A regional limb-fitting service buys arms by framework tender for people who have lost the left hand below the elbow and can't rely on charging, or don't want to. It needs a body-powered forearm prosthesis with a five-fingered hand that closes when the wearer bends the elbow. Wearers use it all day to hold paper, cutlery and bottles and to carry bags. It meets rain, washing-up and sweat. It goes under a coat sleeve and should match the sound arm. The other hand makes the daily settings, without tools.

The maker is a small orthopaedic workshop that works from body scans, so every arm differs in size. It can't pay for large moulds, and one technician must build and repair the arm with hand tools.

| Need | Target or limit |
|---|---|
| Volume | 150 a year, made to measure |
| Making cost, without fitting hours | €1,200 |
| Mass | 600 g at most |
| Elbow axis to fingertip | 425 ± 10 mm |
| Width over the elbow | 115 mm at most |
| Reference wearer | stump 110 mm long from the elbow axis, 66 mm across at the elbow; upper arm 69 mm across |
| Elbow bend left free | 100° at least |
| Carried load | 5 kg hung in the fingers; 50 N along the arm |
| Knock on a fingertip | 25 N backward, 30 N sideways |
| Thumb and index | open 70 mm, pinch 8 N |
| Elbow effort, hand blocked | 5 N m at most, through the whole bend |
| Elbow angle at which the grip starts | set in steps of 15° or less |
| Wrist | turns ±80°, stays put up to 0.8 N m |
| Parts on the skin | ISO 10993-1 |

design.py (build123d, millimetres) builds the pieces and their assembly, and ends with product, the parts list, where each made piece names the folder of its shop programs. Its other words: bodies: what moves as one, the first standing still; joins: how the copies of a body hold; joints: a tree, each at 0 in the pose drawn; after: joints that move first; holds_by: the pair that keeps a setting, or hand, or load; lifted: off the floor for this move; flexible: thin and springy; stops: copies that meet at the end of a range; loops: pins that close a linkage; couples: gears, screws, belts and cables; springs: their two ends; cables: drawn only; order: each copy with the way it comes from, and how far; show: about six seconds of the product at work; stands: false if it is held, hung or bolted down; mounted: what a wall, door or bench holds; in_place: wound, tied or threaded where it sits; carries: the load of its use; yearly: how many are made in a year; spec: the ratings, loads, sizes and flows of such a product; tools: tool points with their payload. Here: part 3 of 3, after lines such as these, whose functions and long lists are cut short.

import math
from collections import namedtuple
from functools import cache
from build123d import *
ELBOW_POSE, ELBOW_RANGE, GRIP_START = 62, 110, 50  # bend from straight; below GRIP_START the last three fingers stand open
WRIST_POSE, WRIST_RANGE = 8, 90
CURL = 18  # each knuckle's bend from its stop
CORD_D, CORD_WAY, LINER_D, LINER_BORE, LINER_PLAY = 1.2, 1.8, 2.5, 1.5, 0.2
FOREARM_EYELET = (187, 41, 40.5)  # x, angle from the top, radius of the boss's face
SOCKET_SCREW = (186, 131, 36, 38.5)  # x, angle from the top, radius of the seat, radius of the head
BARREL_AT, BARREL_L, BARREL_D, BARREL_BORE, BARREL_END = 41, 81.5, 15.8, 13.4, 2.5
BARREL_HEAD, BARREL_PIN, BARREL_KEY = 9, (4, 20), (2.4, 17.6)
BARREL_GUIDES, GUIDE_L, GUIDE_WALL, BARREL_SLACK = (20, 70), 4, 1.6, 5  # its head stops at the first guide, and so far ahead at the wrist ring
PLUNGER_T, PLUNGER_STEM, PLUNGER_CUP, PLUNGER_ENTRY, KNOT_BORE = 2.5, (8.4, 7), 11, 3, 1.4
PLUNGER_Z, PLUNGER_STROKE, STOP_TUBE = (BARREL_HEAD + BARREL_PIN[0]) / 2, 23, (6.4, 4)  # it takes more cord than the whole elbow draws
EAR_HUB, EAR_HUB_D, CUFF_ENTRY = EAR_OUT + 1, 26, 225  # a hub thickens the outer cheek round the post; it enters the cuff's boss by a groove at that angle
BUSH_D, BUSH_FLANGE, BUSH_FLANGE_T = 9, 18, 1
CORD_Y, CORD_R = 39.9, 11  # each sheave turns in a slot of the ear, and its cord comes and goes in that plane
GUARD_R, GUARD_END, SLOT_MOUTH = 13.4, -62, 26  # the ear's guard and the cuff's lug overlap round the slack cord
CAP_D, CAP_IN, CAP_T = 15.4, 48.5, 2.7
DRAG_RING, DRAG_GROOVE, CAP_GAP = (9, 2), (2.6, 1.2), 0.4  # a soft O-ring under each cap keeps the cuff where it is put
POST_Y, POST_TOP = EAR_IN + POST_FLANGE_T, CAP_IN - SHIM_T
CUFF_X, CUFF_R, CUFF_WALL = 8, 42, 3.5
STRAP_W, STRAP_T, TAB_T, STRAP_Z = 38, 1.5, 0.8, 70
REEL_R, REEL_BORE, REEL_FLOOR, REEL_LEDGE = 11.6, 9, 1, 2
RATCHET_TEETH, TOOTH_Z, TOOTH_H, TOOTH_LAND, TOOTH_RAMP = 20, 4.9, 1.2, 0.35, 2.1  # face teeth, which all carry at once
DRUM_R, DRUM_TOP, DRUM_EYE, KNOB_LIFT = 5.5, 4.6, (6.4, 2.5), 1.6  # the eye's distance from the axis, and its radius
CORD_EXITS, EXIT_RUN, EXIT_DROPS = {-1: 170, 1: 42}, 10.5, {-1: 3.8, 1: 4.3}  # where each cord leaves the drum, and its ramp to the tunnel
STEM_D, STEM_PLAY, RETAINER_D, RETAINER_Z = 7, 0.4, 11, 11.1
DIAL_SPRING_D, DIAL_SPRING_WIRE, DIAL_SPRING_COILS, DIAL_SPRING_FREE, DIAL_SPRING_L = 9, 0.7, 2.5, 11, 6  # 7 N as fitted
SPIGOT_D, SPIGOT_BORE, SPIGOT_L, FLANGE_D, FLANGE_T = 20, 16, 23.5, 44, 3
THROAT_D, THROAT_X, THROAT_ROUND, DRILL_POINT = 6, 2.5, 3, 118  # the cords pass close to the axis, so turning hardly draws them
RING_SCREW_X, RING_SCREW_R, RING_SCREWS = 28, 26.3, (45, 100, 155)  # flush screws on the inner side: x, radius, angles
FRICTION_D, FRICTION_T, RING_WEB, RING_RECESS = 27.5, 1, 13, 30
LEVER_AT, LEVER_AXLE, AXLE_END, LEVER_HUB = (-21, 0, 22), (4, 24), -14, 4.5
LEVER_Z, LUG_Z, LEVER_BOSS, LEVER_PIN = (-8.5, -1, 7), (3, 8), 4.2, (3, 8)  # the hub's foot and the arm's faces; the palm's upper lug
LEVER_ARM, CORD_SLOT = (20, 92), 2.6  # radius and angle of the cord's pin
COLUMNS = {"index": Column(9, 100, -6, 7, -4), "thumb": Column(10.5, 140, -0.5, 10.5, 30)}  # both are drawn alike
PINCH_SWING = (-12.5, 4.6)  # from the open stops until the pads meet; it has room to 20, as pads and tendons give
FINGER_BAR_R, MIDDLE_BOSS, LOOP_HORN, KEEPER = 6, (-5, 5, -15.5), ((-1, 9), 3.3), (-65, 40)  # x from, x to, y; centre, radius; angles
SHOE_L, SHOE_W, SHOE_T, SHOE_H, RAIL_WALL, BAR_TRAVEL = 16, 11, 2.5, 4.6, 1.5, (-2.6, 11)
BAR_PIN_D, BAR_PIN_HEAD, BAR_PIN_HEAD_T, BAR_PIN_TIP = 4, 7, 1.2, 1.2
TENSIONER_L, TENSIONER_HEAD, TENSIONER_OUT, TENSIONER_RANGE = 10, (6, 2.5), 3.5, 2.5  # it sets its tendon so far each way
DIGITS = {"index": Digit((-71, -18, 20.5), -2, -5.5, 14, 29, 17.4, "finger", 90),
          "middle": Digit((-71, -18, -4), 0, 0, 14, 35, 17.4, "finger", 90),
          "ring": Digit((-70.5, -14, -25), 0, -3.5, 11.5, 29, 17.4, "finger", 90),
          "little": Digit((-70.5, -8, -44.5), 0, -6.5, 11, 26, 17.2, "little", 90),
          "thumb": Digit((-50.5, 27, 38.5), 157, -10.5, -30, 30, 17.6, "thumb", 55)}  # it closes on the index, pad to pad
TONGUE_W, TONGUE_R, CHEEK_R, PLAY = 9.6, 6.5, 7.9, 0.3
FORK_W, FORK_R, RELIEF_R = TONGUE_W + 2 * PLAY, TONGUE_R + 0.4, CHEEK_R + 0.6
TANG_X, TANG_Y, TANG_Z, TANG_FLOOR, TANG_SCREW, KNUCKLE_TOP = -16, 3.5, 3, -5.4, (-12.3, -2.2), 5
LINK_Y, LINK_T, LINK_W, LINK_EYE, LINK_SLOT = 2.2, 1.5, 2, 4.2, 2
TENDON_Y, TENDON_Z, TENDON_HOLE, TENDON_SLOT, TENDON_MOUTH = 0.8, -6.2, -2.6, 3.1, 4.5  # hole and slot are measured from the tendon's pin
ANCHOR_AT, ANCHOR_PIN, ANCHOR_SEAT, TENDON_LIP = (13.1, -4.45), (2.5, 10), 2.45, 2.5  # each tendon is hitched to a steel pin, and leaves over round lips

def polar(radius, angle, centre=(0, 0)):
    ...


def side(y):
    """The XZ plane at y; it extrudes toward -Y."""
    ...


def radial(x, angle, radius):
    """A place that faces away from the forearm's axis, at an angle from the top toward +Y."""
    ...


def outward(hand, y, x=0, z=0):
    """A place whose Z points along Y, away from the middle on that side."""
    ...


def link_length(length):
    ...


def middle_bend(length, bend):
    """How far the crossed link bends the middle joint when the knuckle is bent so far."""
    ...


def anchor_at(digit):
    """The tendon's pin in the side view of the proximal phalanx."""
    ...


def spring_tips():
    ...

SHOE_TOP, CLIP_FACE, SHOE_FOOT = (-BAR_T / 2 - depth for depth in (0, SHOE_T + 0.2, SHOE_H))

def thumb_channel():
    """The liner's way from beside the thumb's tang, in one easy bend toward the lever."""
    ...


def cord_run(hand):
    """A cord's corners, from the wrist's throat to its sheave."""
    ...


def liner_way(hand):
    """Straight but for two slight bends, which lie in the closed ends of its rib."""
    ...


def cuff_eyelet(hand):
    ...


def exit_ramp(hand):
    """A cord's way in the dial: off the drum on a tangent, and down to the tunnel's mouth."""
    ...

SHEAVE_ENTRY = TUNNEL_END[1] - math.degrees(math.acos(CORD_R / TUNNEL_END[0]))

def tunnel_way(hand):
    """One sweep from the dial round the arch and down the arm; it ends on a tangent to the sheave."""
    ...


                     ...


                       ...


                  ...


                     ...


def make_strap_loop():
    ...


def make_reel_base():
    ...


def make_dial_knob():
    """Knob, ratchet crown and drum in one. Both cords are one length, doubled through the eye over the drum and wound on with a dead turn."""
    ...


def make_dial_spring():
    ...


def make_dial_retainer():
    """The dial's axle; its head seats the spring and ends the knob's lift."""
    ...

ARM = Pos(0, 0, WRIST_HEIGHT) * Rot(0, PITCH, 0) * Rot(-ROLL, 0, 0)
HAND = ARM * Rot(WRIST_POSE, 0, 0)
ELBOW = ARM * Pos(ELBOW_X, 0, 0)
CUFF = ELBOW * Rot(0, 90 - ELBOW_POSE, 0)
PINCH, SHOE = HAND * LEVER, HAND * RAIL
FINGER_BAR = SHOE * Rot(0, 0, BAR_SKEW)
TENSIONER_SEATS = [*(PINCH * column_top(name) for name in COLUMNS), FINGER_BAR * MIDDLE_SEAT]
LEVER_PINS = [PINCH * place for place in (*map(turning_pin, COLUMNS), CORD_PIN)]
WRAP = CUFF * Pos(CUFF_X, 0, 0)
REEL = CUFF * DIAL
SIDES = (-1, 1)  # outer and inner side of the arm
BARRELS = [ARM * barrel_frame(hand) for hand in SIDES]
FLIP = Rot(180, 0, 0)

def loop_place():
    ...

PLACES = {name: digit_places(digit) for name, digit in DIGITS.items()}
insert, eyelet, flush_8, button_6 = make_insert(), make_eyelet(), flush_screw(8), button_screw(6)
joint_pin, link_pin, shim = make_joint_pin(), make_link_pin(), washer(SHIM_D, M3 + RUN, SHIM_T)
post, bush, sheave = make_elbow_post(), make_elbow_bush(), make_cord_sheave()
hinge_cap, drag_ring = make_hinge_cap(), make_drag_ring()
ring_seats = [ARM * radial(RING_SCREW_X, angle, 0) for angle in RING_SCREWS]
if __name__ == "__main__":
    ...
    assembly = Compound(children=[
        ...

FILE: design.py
        *[ELBOW * outward(hand, EAR_HUB) * bush for hand in SIDES],  # Elbow bush
        *[ELBOW * outward(hand, CORD_Y) * sheave for hand in SIDES],  # Cord sheave
        *[ELBOW * outward(hand, CAP_IN + (DRAG_GROOVE[1] - CAP_GAP) / 2) * drag_ring for hand in SIDES],  # Drag ring
        *[ELBOW * outward(hand, POST_TOP) * shim for hand in SIDES],  # Cap shim
        *[ELBOW * outward(hand, CAP_IN) * hinge_cap for hand in SIDES],  # Hinge cap
        *[ELBOW * outward(hand, CAP_IN + CAP_T - 1.5) * button_6 for hand in SIDES],  # Button screw
        *[CUFF * cuff_eyelet(hand) * eyelet for hand in SIDES],  # Eyelet
        REEL * make_reel_base(),  # Reel base-1
        REEL * make_dial_knob(),  # Dial knob-1
        REEL * Pos(0, 0, RETAINER_Z - DIAL_SPRING_L) * make_dial_spring(),  # Dial spring-1
        REEL * make_dial_retainer(),  # Dial retainer-1
        REEL * FLIP * insert,  # Insert-12
        *[seat * insert for seat in TENSIONER_SEATS],  # Insert
        REEL * Pos(0, 0, 0.1 - CUFF_WALL) * FLIP * flush_8,  # Flush screw-4
        *[seat * Pos(0, 0, RING_SCREW_R) * flush_8 for seat in ring_seats],  # Flush screw
        WRAP * make_cuff_pad(),  # Cuff pad-1
        WRAP * make_pad_lining(),  # Pad lining-1
        WRAP * Pos(0, 0, STRAP_Z) * make_strap(),  # Strap-1
        WRAP * Pos(0, 0, STRAP_Z) * make_loop_tab(),  # Loop tab-1
        WRAP * loop_place() * make_strap_loop(),  # Strap loop-1
    ])


# ======== The product

SKIN, PINK, STEEL, CORD = "#c9ad9a paint", "#cfaea2 rubber", "stainless steel", "dark grey plastic"
CLOSED = {"middle": 52, "ring": 63, "little": 61}  # each knuckle's further bend when the empty hand is shut
BAR_SHUT, BAR_TILT = 8.7, -4  # the finger bar's travel and tilt until then


def spot(place, x=0, y=0, z=0):
    return [round(v, 3) for v in (place * Pos(x, y, z)).position]


def way(place, x=0, y=0, z=0):
    return [round(v, 5) for v in ((place * Pos(x, y, z)).position - place.position).normalized()]


def via(owner, place, point, direction):
    return [owner, spot(place, *point), way(place, *direction)]


def put(copies, place, direction, travel):
    return {"put": copies if isinstance(copies, list) else [copies], "from": way(place, *direction), "travel": travel}


def numbered(name, *numbers):
    return [f"{name}-{n}" for n in numbers]


def made(material, finish, *names, **more):
    return {name: {"folder": name.lower().replace(" ", "_"), "material": material, "finish": finish, **more} for name in names}


Copies = namedtuple("Copies", "knuckle screw spring proximal link distal cap pins link_pins anchor")
COPIES = {name: Copies(f"Knuckle-{k}", f"Knuckle screw-{k}", f"Return spring-{k}", first % "proximal", first % "link", second % "distal", second % "cap",
                       numbered("Joint pin", 2 * k - 1, 2 * k), numbered("Link pin", 2 * k - 1, 2 * k), f"Anchor pin-{k}")
          for k, (name, first, second) in enumerate([("index", "Finger %s-1", "Finger %s-1"), ("middle", "Middle %s-1", "Finger %s-2"),
                                                     ("ring", "Finger %s-2", "Finger %s-3"), ("little", "Little %s-1", "Little %s-1"),
                                                     ("thumb", "Thumb %s-1", "Thumb %s-1")], 1)}
X, Y, Z, BACK, DOWN = (1, 0, 0), (0, 1, 0), (0, 0, 1), (-1, 0, 0), (0, 0, -1)
DRIVES = ("finger", "pinch")  # what the outer and the inner cord draw
GRIP_STROKE = [GRIP_START - ELBOW_POSE, ELBOW_RANGE - ELBOW_POSE]
ELBOW_HINGE = {"type": "hinge", "at": spot(ELBOW, y=-EAR_HUB - BUSH_FLANGE_T), "axis": way(ELBOW, y=-1)}
ELBOW_DRAW, LEVER_DRAW = math.radians(CORD_R), math.radians(LEVER_ARM[0])  # cord for a degree of each
PINCH_MEETS = round(PINCH_SWING[1] * LEVER_DRAW / ELBOW_DRAW, 1)  # the elbow's further bend until the pads meet


def digit_joints(name):
    digit, at = DIGITS[name], PLACES[name]
    ends = [round(middle_bend(digit.length, bend) - middle_bend(digit.length, CURL), 1) for bend in (-0.1, digit.travel + 0.1)]
    hinge = {"type": "hinge", "axis": way(at.knuckle, *Y)}
    return [{"name": f"{name} knuckle", **hinge, "on": "hand", "moves": f"{name} proximal", "at": spot(at.knuckle), "range": [-CURL, digit.travel - CURL]},
            {"name": f"{name} outer joint", **hinge, "on": f"{name} proximal", "moves": f"{name} distal", "at": spot(at.distal), "range": ends},
            {"name": f"{name} link", **hinge, "on": "hand", "moves": f"{name} link", "at": spot(at.link, z=LINK_T / 2)}]


def digit_steps(name):
    at, copy = PLACES[name], COPIES[name]
    aslant = Vector(-anchor_at(DIGITS[name])[0] - 0.7, 0, -4.2)  # the link's eye passes over the saddle
    return {"group": name, "steps": [
        {"put": [copy.distal]}, put(copy.link, at.link, BACK, 12), put(copy.link_pins[1], at.proximal, Y, 8), put(copy.spring, at.spring, (0, -1, 0), 10),
        {"put": [copy.proximal], "path": [[aslant.length * v for v in way(at.proximal, *aslant)], [45 * v for v in way(at.proximal, *BACK)]]},
        put(copy.pins[1], at.pins[1], Z, 18), put(copy.knuckle, at.proximal, BACK, 18), put(copy.link_pins[0], at.pins[0], Z, 18),
        put(copy.pins[0], at.pins[0], Z, 18), put(copy.anchor, at.anchor, Z, 18), put(copy.cap, at.cap, X, 40)]}


def drive_joints(name, hand, barrel):
    slide = {"type": "slide", "axis": way(barrel, *Z)}
    return [{"name": f"{name} sheave", **ELBOW_HINGE, "at": spot(ELBOW, y=hand * CORD_Y), "on": "forearm", "moves": f"{name} sheave", "range": GRIP_STROKE},
            {"name": f"{name} barrel", **slide, "on": "forearm", "moves": f"{name} barrel", "at": spot(barrel, z=BARREL_GUIDES[0]),
             "range": [-BARREL_SLACK, BARREL_GUIDES[0] - BARREL_HEAD]},
            {"name": f"{name} plunger", **slide, "on": f"{name} barrel", "moves": f"{name} plunger", "at": spot(barrel, z=PLUNGER_Z), "range": [0, PLUNGER_STROKE]}]


def barrel_steps(k, barrel):
    inside = [put(f"Grip spring-{k}", barrel, DOWN, BARREL_L), put(f"Spring plunger-{k}", barrel, DOWN, 20), put(f"Barrel pin-{k}", barrel, Y, 25)]
    return [{"group": f"barrel {k}", "steps": [{"put": [f"Spring barrel-{k}"]}, *inside]}, put(f"@barrel {k}", barrel, DOWN, 105)]

def along(owner, place, path, count, backward=False):
    """Points of a cord, evenly along a path."""
    shares = [k / (count - 1) for k in range(count)]
    return [via(owner, place, tuple(path @ t), tuple((path % t) * (-1 if backward else 1))) for t in (shares[::-1] if backward else shares)]


def lap(owner, place, radius, angles):
    """Points of a cord round the Z of a place."""
    turn = math.copysign(90, angles[-1] - angles[0])
    return [via(owner, place, polar(radius, angle), polar(1, angle + turn)) for angle in angles]


def elbow_cord(name, hand, barrel):
    """From the dial through the cuff's tunnel, round the sheave and through the liner to its knot in the plunger."""
    owners = "cuff", "elbow", f"{name} sheave"
    return [*lap("dial", REEL * Pos(0, 0, REEL_LEDGE + CORD_D / 2), DRUM_R + CORD_D / 2, (CORD_EXITS[hand] - 100, CORD_EXITS[hand] - 50)),
            *along("cuff", REEL, exit_ramp(hand), 3)[:-1], *along("cuff", CUFF, tunnel_way(hand), 12),
            *(via(owner, CUFF * Rot(0, -a, 0), (CORD_R, hand * CORD_Y, 0), DOWN) for owner, a in zip(owners, (SHEAVE_ENTRY, -30, -45))),
            via("forearm", ELBOW, (0, hand * CORD_Y, -CORD_R), BACK), *along("forearm", ARM, liner_way(hand), 9, backward=True),
            via(f"{name} barrel", barrel, (0, 0, BARREL_L), DOWN),
            *(via(f"{name} plunger", barrel, (0, 0, PLUNGER_Z + z), DOWN) for z in (PLUNGER_STEM[1], PLUNGER_T))]


def wrist_cord(name, hand, barrel):
    """From the barrel's pin through the wrist's throat to the pin of the finger bar, or of the pinch lever."""
    owners, pin, size = (("finger bar", "shoe"), SHOE, BAR_PIN_D) if name == "finger" else (("lever", "lever"), LEVER_PINS[-1], LEVER_PIN[0])
    end = (HAND.inverse() * pin).position
    throat = (cord_run(hand)[0] + Vector(0, end.Y, end.Z) / 3).normalized() * (THROAT_D - CORD_D - PLAY) / 2
    onward = (end - throat).normalized()
    return [*(via(f"{name} barrel", barrel, (0, 0, z), DOWN) for z in ((BARREL_HEAD - BARREL_PIN[0]) / 2, -BARREL_SLACK)),
            via("hand", HAND, tuple(throat), BACK), via("hand", HAND, tuple(throat + onward * FLANGE_T), tuple(onward)),
            *(via(owner, HAND, tuple(end - onward * gap), tuple(onward)) for owner, gap in zip(owners, (size, size / 2)))]


def to_digit(name):
    """A tendon's way from the palm's room along the knuckle's tang to the pin in the proximal phalanx."""
    at = PLACES[name]
    if name == "thumb":
        lead = along("hand", HAND, thumb_channel(), 6, backward=True)
    else:
        lead = [via("hand", at.knuckle, (TANG_X + 3, TENDON_Y, TENDON_Z), X)]
    if name == "little":  # it comes in aslant
        lead.insert(0, via("hand", at.knuckle, (TANG_X - 1, TENDON_Y - 2, TENDON_Z), (1, 1, -0.2)))
    return [*lead, via("hand", at.knuckle, (-FORK_R, TENDON_Y, TENDON_Z - 0.2), X),
            *lap(f"{name} proximal", at.proximal * side(TENDON_Y).location * Pos(anchor_at(DIGITS[name])), (ANCHOR_PIN[0] + CORD_D) / 2, (105, 10, -85))]


def tendons():
    def knot(owner, seat):
        return [via(owner, seat, (0, 0, TENSIONER_OUT + z), DOWN) for z in (TENSIONER_HEAD[1], -TENSIONER_L)]

    pinch = [[*knot("lever", seat), *lap("lever", pin, (LEVER_PIN[0] + CORD_D) / 2, (180, 225, 270 + column.slope)), *to_digit(name)]
             for (name, column), seat, pin in zip(COLUMNS.items(), TENSIONER_SEATS, LEVER_PINS)]
    loop = [*([owner, point, [-v for v in heading]] for owner, point, heading in to_digit("ring")[::-1]),
            *lap("finger bar", FINGER_BAR * Pos(LOOP_HORN[0]), LOOP_HORN[1], (-85, -15, 55)), *to_digit("little")]
    return [*pinch, [*knot("finger bar", TENSIONER_SEATS[-1]), *to_digit("middle")], loop]


product = {
    "name": "Body-powered forearm prosthesis with elbow cuff, left",
    "yearly": 150,  # made to measure
    "pieces": {
        **made("PA12", SKIN, "Forearm shell", "Cuff", "Hinge cap", "Wrist ring", "Palm", "Palm cover", "Knuckle", "Dial knob", "Dial retainer",
               "Finger proximal", "Middle proximal", "Little proximal", "Thumb proximal", "Finger distal", "Little distal", "Thumb distal"),
        **made("PA12", "#a9795c plastic", "Inner socket", "Spring barrel"),
        **made("PA12", "white plastic", "Bar shoe", "Finger bar", "Pinch lever", "Reel base"),
        **made("silicone", PINK, "Finger cap", "Little cap", "Thumb cap"),
        **made("nickel silver", "nickel silver", "Finger link", "Middle link", "Little link", "Thumb link"),  # it doesn't gall on stainless pins
        **made("stainless steel 304", STEEL, "Dial spring"),
        **made("spring steel", "zinc steel", "Grip spring"),
        **made("stainless steel 303", STEEL, "Elbow post", "Eyelet", "Bar pin", "Joint pin", "Link pin"),
        **made("brass C360", "brass", "Tensioner"),
        **made("stainless spring steel 301", STEEL, "Return spring", flexible=True),
        **made("aluminium 6061-T6", "aluminium", "Wrist spigot", "Spring plunger"),
        **made("acetal (POM)", "white plastic", "Friction disc", "Friction washer", "Elbow bush", "Cord sheave"),
        **made("foam", "white foam", "Cuff pad"),
        **made("fabric", "black fabric", "Pad lining", "Strap", "Loop tab"),
        **{name: {"bought": "PTFE tube 2.5 x 1.5", "material": "PTFE", "finish": "black plastic", "flexible": True}
           for name in ("Outer liner", "Inner liner", "Outer cuff liner", "Inner cuff liner", "Thumb liner")},
        "Wave spring": {"bought": "crest-to-crest wave spring 20.6 x 26.6 x 0.5, 5 turns, free 8.6, 150 N at 6",
                        "material": "stainless spring steel 301", "finish": STEEL, "flexible": True},
        "Backing washer": {"bought": "shim ring DIN 988 20 x 28 x 0.5", "material": "stainless steel 304", "finish": STEEL},
        "Cap shim": {"bought": "shim ring DIN 988 3 x 6 x 0.5", "material": "stainless steel 304", "finish": STEEL},
        "Pin clip": {"bought": "DIN6799 3.2", "finish": STEEL},
        "Retaining ring": {"bought": "circlip DIN 471 20 x 1.2", "material": "stainless spring steel 301", "finish": STEEL, "flexible": True},
        "Drag ring": {"bought": "ORING 9x2", "material": "silicone", "finish": "white rubber"},  # Shore 50 A
        "Insert": {"bought": "INSERT M3x4"},
        "Socket screw": {"bought": "ISO10642 M3x6", "finish": STEEL},
        "Flush screw": {"bought": "ISO10642 M3x8", "finish": STEEL},
        "Button screw": {"bought": "ISO7380 M3x6", "finish": STEEL},
        "Knuckle screw": {"bought": "TAPPING 2.9x16", "finish": STEEL},
        "Stop pin": {"bought": "ISO2338 5x10", "finish": STEEL},
        **{name: {"bought": "ISO2338 %gx%g" % size, "finish": STEEL}
           for name, size in (("Barrel pin", BARREL_PIN), ("Lever axle", LEVER_AXLE), ("Lever pin", LEVER_PIN), ("Anchor pin", ANCHOR_PIN))},
        "Strap loop": {"bought": "welded rectangular webbing ring 40 x 8 x 3", "material": "stainless steel 304", "finish": "blackened steel"},
    },
    "bodies": {
        "forearm": ["Forearm shell-1"],
        "cuff": ["Cuff-1", "Eyelet-3", "Eyelet-4", "Reel base-1", "Dial retainer-1", "Insert-12", "Flush screw-4", "Elbow bush-2",
                 "Cuff pad-1", "Pad lining-1", "Strap-1", "Loop tab-1", "Strap loop-1", "Outer cuff liner-1", "Inner cuff liner-1", "Dial spring-1"],
        "elbow": ["Elbow bush-1", "Drag ring-1"],
        "dial": ["Dial knob-1"],
        **{f"{name} sheave": [f"Cord sheave-{k}"] for k, name in enumerate(DRIVES, 1)},
        **{f"{name} barrel": [f"Spring barrel-{k}", f"Barrel pin-{k}", f"Grip spring-{k}"] for k, name in enumerate(DRIVES, 1)},
        **{f"{name} plunger": [f"Spring plunger-{k}"] for k, name in enumerate(DRIVES, 1)},
        "hand": ["Palm-1", "Palm cover-1", "Wrist spigot-1", "Stop pin-1", "Wave spring-1", "Retaining ring-1", "Backing washer-1",
                 "Friction disc-1", "Friction washer-1", "Thumb liner-1", "Lever axle-1",
                 *numbered("Insert", *range(6, 12)), *numbered("Flush screw", 1, 2, 3), *numbered("Button screw", 1, 2, 3),
                 *(name for copy in COPIES.values() for name in (copy.knuckle, copy.screw, copy.link_pins[0]))],
        "lever": ["Pinch lever-1", *numbered("Lever pin", 1, 2, 3), *numbered("Insert", 13, 14), *numbered("Tensioner", 1, 2)],
        "shoe": ["Bar shoe-1", "Bar pin-1", "Pin clip-1"],
        "finger bar": ["Finger bar-1", "Insert-15", "Tensioner-3"],
        **{f"{name} proximal": [copy.proximal, *copy.pins, copy.anchor, copy.spring] for name, copy in COPIES.items()},
        **{f"{name} distal": [copy.distal, copy.cap, copy.link_pins[1]] for name, copy in COPIES.items()},
        **{f"{name} link": [copy.link] for name, copy in COPIES.items()},
    },
    "joins": [
        *([f"Insert-{k}", host, "press"]
          for k, host in enumerate(["Inner socket-1"] * 2 + ["Wrist ring-1"] * 3 + ["Palm-1"] * 6
                                   + ["Dial retainer-1", "Pinch lever-1", "Pinch lever-1", "Finger bar-1"], 1)),
        # Every turned piece that is pressed into nylon holds by a knurl.
        *([f"Eyelet-{k}", host, "press"] for k, host in enumerate(["Forearm shell-1"] * 2 + ["Cuff-1"] * 2, 1)),
        *([post, "Forearm shell-1", "press"] for post in numbered("Elbow post", 1, 2)),
        *([f"Barrel pin-{k}", f"Spring barrel-{k}", "press"] for k in (1, 2)), *([pin, "Pinch lever-1", "press"] for pin in numbered("Lever pin", 1, 2, 3)),
        ["Pin clip-1", "Bar pin-1", "snap"],
        # Each cap is held by its square barb and the bead under its pad; a bed of silicone adhesive on the primed peg seals its edges.
        *(join for copy in COPIES.values() for join in (
            [copy.pins[0], copy.proximal, "press"], [copy.pins[1], copy.proximal, "press"], [copy.link_pins[0], copy.knuckle, "press"],
            [copy.link_pins[1], copy.distal, "press"], [copy.anchor, copy.proximal, "press"], [copy.cap, copy.distal, "snap"])),
        ["Stop pin-1", "Wrist spigot-1", "press"], ["Retaining ring-1", "Wrist spigot-1", "snap"],
        *([f"Button screw-{k + 3}", f"Elbow post-{k}", "glue"] for k in (1, 2)), ["Flush screw-4", "Insert-12", "glue"],  # thread lock
        *([f"Tensioner-{k}", f"Insert-{k + 12}", "glue"] for k in (1, 2, 3)),  # weak thread lock, so that the fitter can set them again
        ["Cuff pad-1", "Cuff-1", "glue"], ["Pad lining-1", "Cuff pad-1", "sew"],
        # The cuff's studs carry strap and tab, and glue keeps their tongues flat in the seats.
        # The steel loop is captive in the tab's sewn fold.
        ["Strap-1", "Cuff-1", "glue"], ["Loop tab-1", "Cuff-1", "glue"],
    ],
    "joints": [
        # The elbow is one hinge with 110 degrees of travel. It is listed as two joints on one axis: the bend that draws cord and turns
        # the sheaves, and the cuff's swing on its bush while the cords hang slack, as they do all the way with the dial let out
        {"name": "elbow", **ELBOW_HINGE, "on": "forearm", "moves": "elbow", "range": GRIP_STROKE, "holds_by": "hand"},
        {"name": "elbow free swing", **ELBOW_HINGE, "on": "elbow", "moves": "cuff", "range": [-GRIP_START, ELBOW_RANGE - GRIP_START],
         "after": {"elbow": GRIP_STROKE[0]}, "holds_by": ["Drag ring-1", "Cuff-1"], "lifted": True},
        *(joint for drive in zip(DRIVES, SIDES, BARRELS) for joint in drive_joints(*drive)),
        {"name": "wrist", "type": "hinge", "on": "forearm", "moves": "hand", "at": spot(ARM, x=RING_WEB / 2), "axis": way(ARM, *X),
         "range": [-WRIST_RANGE - WRIST_POSE, WRIST_RANGE - WRIST_POSE], "holds_by": ["Friction washer-1", "Wrist ring-1"], "lifted": True},
        {"name": "dial", "type": "turn-slide", "on": "cuff", "moves": "dial", "at": spot(REEL, z=DRUM_TOP), "axis": way(REEL, *Z),
         "range": {"slide": [0, KNOB_LIFT]}, "after": {"dial.slide": KNOB_LIFT}, "holds_by": ["Dial knob-1", "Reel base-1"]},
        {"name": "grip", "type": "hinge", "on": "hand", "moves": "lever", "at": spot(PINCH), "axis": way(PINCH, *DOWN),
         "range": list(PINCH_SWING), "holds_by": "hand"},
        {"name": "finger slide", "type": "slide", "on": "hand", "moves": "shoe", "at": spot(SHOE, z=CLIP_FACE), "axis": way(SHOE, *X), "range": list(BAR_TRAVEL)},
        {"name": "finger balance", "type": "hinge", "on": "shoe", "moves": "finger bar", "at": spot(FINGER_BAR), "axis": way(SHOE, *Z), "range": [-30, 25]},
        # These ranges are each digit's own. Thumb and index meet before their ends, and the other tips reach the palm.
        *(joint for name in DIGITS for joint in digit_joints(name)),
    ],
    "stops": [{"joint": "elbow", "at": GRIP_STROKE[1], "between": ["Cuff-1", "Forearm shell-1"]},
              {"joint": "elbow free swing", "at": -GRIP_START, "between": ["Cuff-1", "Forearm shell-1"]},
              {"joint": "elbow free swing", "at": ELBOW_RANGE - GRIP_START, "between": ["Cuff-1", "Forearm shell-1"]},
              *({"joint": "wrist", "at": hand * WRIST_RANGE - WRIST_POSE, "between": ["Stop pin-1", "Wrist ring-1"]} for hand in SIDES),
              {"joint": "dial.slide", "at": 0, "between": ["Dial knob-1", "Reel base-1"]},
              {"joint": "dial.slide", "at": KNOB_LIFT, "between": ["Dial knob-1", "Dial retainer-1"]},
              *({"joint": f"{name} plunger", "at": at, "between": [f"Spring plunger-{k}", f"{stop}-{k}"]}
                for k, name in enumerate(DRIVES, 1) for at, stop in ((0, "Barrel pin"), (PLUNGER_STROKE, "Spring barrel"))),
              {"joint": "grip", "at": PINCH_SWING[0], "between": [COPIES["index"].proximal, "Palm-1"]},
              {"joint": "grip", "at": PINCH_SWING[1], "between": [COPIES["index"].cap, COPIES["thumb"].cap]}],
    "loops": [{"between": [f"{name} link", f"{name} distal"], "at": spot(at.link, link_length(DIGITS[name].length), 0, LINK_T / 2), "axis": way(at.link, *Z)}
              for name, at in PLACES.items()],
    "couples": [{"follows": "finger sheave", "drive": "elbow", "ratio": 1, "cable": True},
                {"follows": "pinch sheave", "drive": "elbow", "ratio": 1, "cable": True},
                {"follows": "finger barrel", "drive": "elbow", "ratio": BAR_SHUT / GRIP_STROKE[1], "cable": True},
                {"follows": "finger slide", "drive": "finger barrel", "ratio": 1, "cable": True},
                {"follows": "finger balance", "drive": "finger slide", "ratio": BAR_TILT / BAR_SHUT, "cable": True},
                *({"follows": f"{name} knuckle", "drive": "finger balance", "ratio": bend / BAR_TILT, "cable": True} for name, bend in CLOSED.items()),
                {"follows": "pinch barrel", "drive": "grip", "ratio": LEVER_DRAW, "cable": True},
                *({"follows": f"{name} knuckle", "drive": "grip", "ratio": -CURL / PINCH_SWING[0], "cable": True} for name in COLUMNS)],
    "springs": [*({"copy": COPIES[name].spring, "from": [f"{name} proximal", spot(at.spring, *spring_tips()[0])],
                   "to": [f"{name} distal", spot(at.spring, *spring_tips()[1])]} for name, at in PLACES.items()),
                *({"copy": f"Grip spring-{k}", "from": [f"{name} barrel", spot(barrel, z=BARREL_L - BARREL_END)],
                   "to": [f"{name} plunger", spot(barrel, z=PLUNGER_Z + PLUNGER_T)]} for k, (name, barrel) in enumerate(zip(DRIVES, BARRELS), 1)),
                {"copy": "Dial spring-1", "from": ["cuff", spot(REEL, z=RETAINER_Z)], "to": ["dial", spot(REEL, z=RETAINER_Z - DIAL_SPRING_L)]}],
    # There is no supply, motor, sensor or wire: the wearer's elbow is the only drive, and straightening it lets go.
    # A degree of the elbow draws 0.19 of each cord. With the dial as drawn, thumb and index leave their stops at 39 degrees and meet at 70,
    # the other fingers close from 51 to 107; each click of the dial brings all this 10 degrees earlier.
    "cables": [{"d": CORD_D, "finish": CORD, "through": points}
               for points in (*(cord(*drive) for cord in (elbow_cord, wrist_cord) for drive in zip(DRIVES, SIDES, BARRELS)), *tendons())],
    "order": [
        {"put": ["Palm-1"]}, {"put": ["Thumb liner-1"], "in_place": "threaded"},
        put(numbered("Insert", 6, 7, 8), HAND, X, 10), put(numbered("Insert", 9, 10, 11), HAND, Y, 45),
        *(step for name, at in PLACES.items() for step in (digit_steps(name), put(f"@{name}", at.knuckle, X, 30), put(COPIES[name].screw, at.screw, Z, 30))),
        {"group": "lever", "steps": [
            {"put": ["Pinch lever-1"]}, *(put(f"Lever pin-{k}", place, Z, 12) for k, place in enumerate(LEVER_PINS, 1)),
            put(numbered("Insert", 13, 14), PINCH, Z, 8), put(numbered("Tensioner", 1, 2), PINCH, Z, 12)]},
        {"put": ["@lever"], "path": [[10 * v for v in way(PINCH, *Y)], [60 * v for v in way(PINCH, *Z)]]}, put("Lever axle-1", PINCH, Z, 50),
        {"group": "balance", "steps": [
            {"put": ["Finger bar-1"]}, put("Insert-15", FINGER_BAR, X, 8), put("Tensioner-3", FINGER_BAR, X, 12),
            put("Bar pin-1", SHOE, Z, 15), put("Bar shoe-1", SHOE, DOWN, 10), put("Pin clip-1", SHOE, X, 15)]},
        # Tendons and wrist cords are tied and set with the cover off. Once the cuff is on, a wire draws the elbow cords in from the dial
        # through their plungers, with the hand unplugged; pad and socket stay in when they are renewed
        put("@balance", HAND, Y, 60), put("Palm cover-1", HAND, Y, 60), put(numbered("Button screw", 1, 2, 3), HAND, Y, 45),
        put("Wrist spigot-1", HAND, X, 10), put("Stop pin-1", HAND, X, 15), put(numbered("Flush screw", 1, 2, 3), HAND, X, 15),
        *(put(copy, HAND, X, 35) for copy in ("Friction disc-1", "Wrist ring-1", "Friction washer-1", "Wave spring-1", "Backing washer-1", "Retaining ring-1")),
        *(put(f"Insert-{k}", ARM * radial(0, angle, 0), Z, 10) for k, angle in enumerate(RING_SCREWS, 3)),
        {"group": "forearm", "steps": [{"put": ["Forearm shell-1"]}, *(step for k, barrel in enumerate(BARRELS, 1) for step in barrel_steps(k, barrel))]},
        put("@forearm", ARM, X, 20),
        *(put(f"Flush screw-{k}", ARM * radial(0, angle, 0), Z, 12) for k, angle in enumerate(RING_SCREWS, 5)),
        {"put": ["Outer liner-1"], "in_place": "threaded"}, {"put": ["Inner liner-1"], "in_place": "threaded"},
        *(put(f"Eyelet-{k}", ARM * radial(0, hand * FOREARM_EYELET[1], 0), Z, 10) for k, hand in enumerate(SIDES, 1)),
        {"group": "cuff", "steps": [
            {"put": ["Cuff-1"]}, *(put(f"Eyelet-{k}", CUFF * cuff_eyelet(hand), Z, 10) for k, hand in enumerate(SIDES, 3)),
            {"put": ["Outer cuff liner-1"], "in_place": "threaded"}, {"put": ["Inner cuff liner-1"], "in_place": "threaded"},
            *(put(copy, REEL, Z, 15) for copy in ("Reel base-1", "Dial knob-1", "Dial spring-1")),
            {"group": "retainer", "steps": [{"put": ["Dial retainer-1"]}, put("Insert-12", REEL, DOWN, 8)]},
            put("@retainer", REEL, Z, 18), put("Flush screw-4", REEL, DOWN, 15),
            *(put(f"Elbow bush-{k}", CUFF, (0, -hand, 0), 15) for k, hand in enumerate(SIDES, 1))]},
        put(numbered("Cord sheave", 1, 2), ELBOW * Rot(0, -SLOT_MOUTH, 0), X, 30), put("@cuff", CUFF * Rot(0, -CUFF_ENTRY, 0), BACK, 60),
        *(step for k, hand in enumerate(SIDES, 1) for step in (
            put(f"Elbow post-{k}", ELBOW, (0, -hand, 0), 20),
            *(put(copy, ELBOW, (0, hand, 0), 15) for copy in (f"Drag ring-{k}", f"Cap shim-{k}", f"Hinge cap-{k}", f"Button screw-{k + 3}")))),
        {"group": "socket", "steps": [{"put": ["Inner socket-1"]},
                                      *(put(f"Insert-{k}", ARM * radial(0, hand * SOCKET_SCREW[1], 0), Z, 10) for k, hand in enumerate(SIDES, 1))]},
        put("@socket", ARM, X, 135),
        *(put(f"Socket screw-{k}", ARM * radial(0, hand * SOCKET_SCREW[1], 0), Z, 12) for k, hand in enumerate(SIDES, 1)),
        put("Strap loop-1", WRAP, (1, -0.5, 0), 20), {"put": ["Loop tab-1"], "in_place": "threaded"}, {"put": ["Strap-1"], "in_place": "threaded"},
        {"put": ["Cuff pad-1"], "in_place": "wound"}, {"put": ["Pad lining-1"], "in_place": "wound"},  # sewn together flat, then rolled in
    ],
    "show": [{"move": {"elbow": GRIP_STROKE[0], "grip": PINCH_SWING[0]}, "seconds": 0.6},
             {"move": {"elbow free swing": -35, "dial.slide": KNOB_LIFT}, "seconds": 0.7}, {"move": {"dial.turn": -720 / RATCHET_TEETH}, "seconds": 0.4},
             {"move": {"elbow free swing": 0, "dial.slide": 0, "wrist": 30}, "seconds": 0.7},
             {"move": {"elbow": PINCH_MEETS, "grip": PINCH_SWING[1]}, "seconds": 0.7},
             {"move": {"elbow": GRIP_STROKE[1], "pinch plunger": round((GRIP_STROKE[1] - PINCH_MEETS) * ELBOW_DRAW, 1)}, "seconds": 0.9},
             {"move": {"wrist": -60}, "seconds": 1}, {"move": {"wrist": 0}, "seconds": 0.7},
             {"move": {"elbow": PINCH_MEETS, "pinch plunger": 0}, "seconds": 0.6}, {"move": {"elbow": 0, "grip": 0}, "seconds": 0.3}],
    "tools": [{"on": "Palm-1", "at": spot(HAND, -75, 15, -5), "payload_kg": 5}],
    "carries": [{"on": ["Palm-1"], "newtons": 50}, {"on": ["Palm-1"], "newtons": 50, "way": way(ARM, *BACK)},
                {"on": [COPIES[name].proximal for name in DIGITS if name != "thumb"], "newtons": 50, "way": way(HAND, y=-1)}],
    "stands": False, "mounted": ["Inner socket-1"],  # it is worn
    "spec": {"grams": 460,
             "work": [{"drive": "elbow", "by": "arm", "out": "ring knuckle", "travel": 80, "newtons": 950}],  # the last three fingers together
             "loads": [{"on": COPIES["middle"].distal, "newtons": force, "way": way(PLACES["middle"].cap, *toward), "at": spot(PLACES["middle"].cap, 30)}
                       for force, toward in ((25, Z), (30, Y))]},  # a finger bent backward, and sideways
}
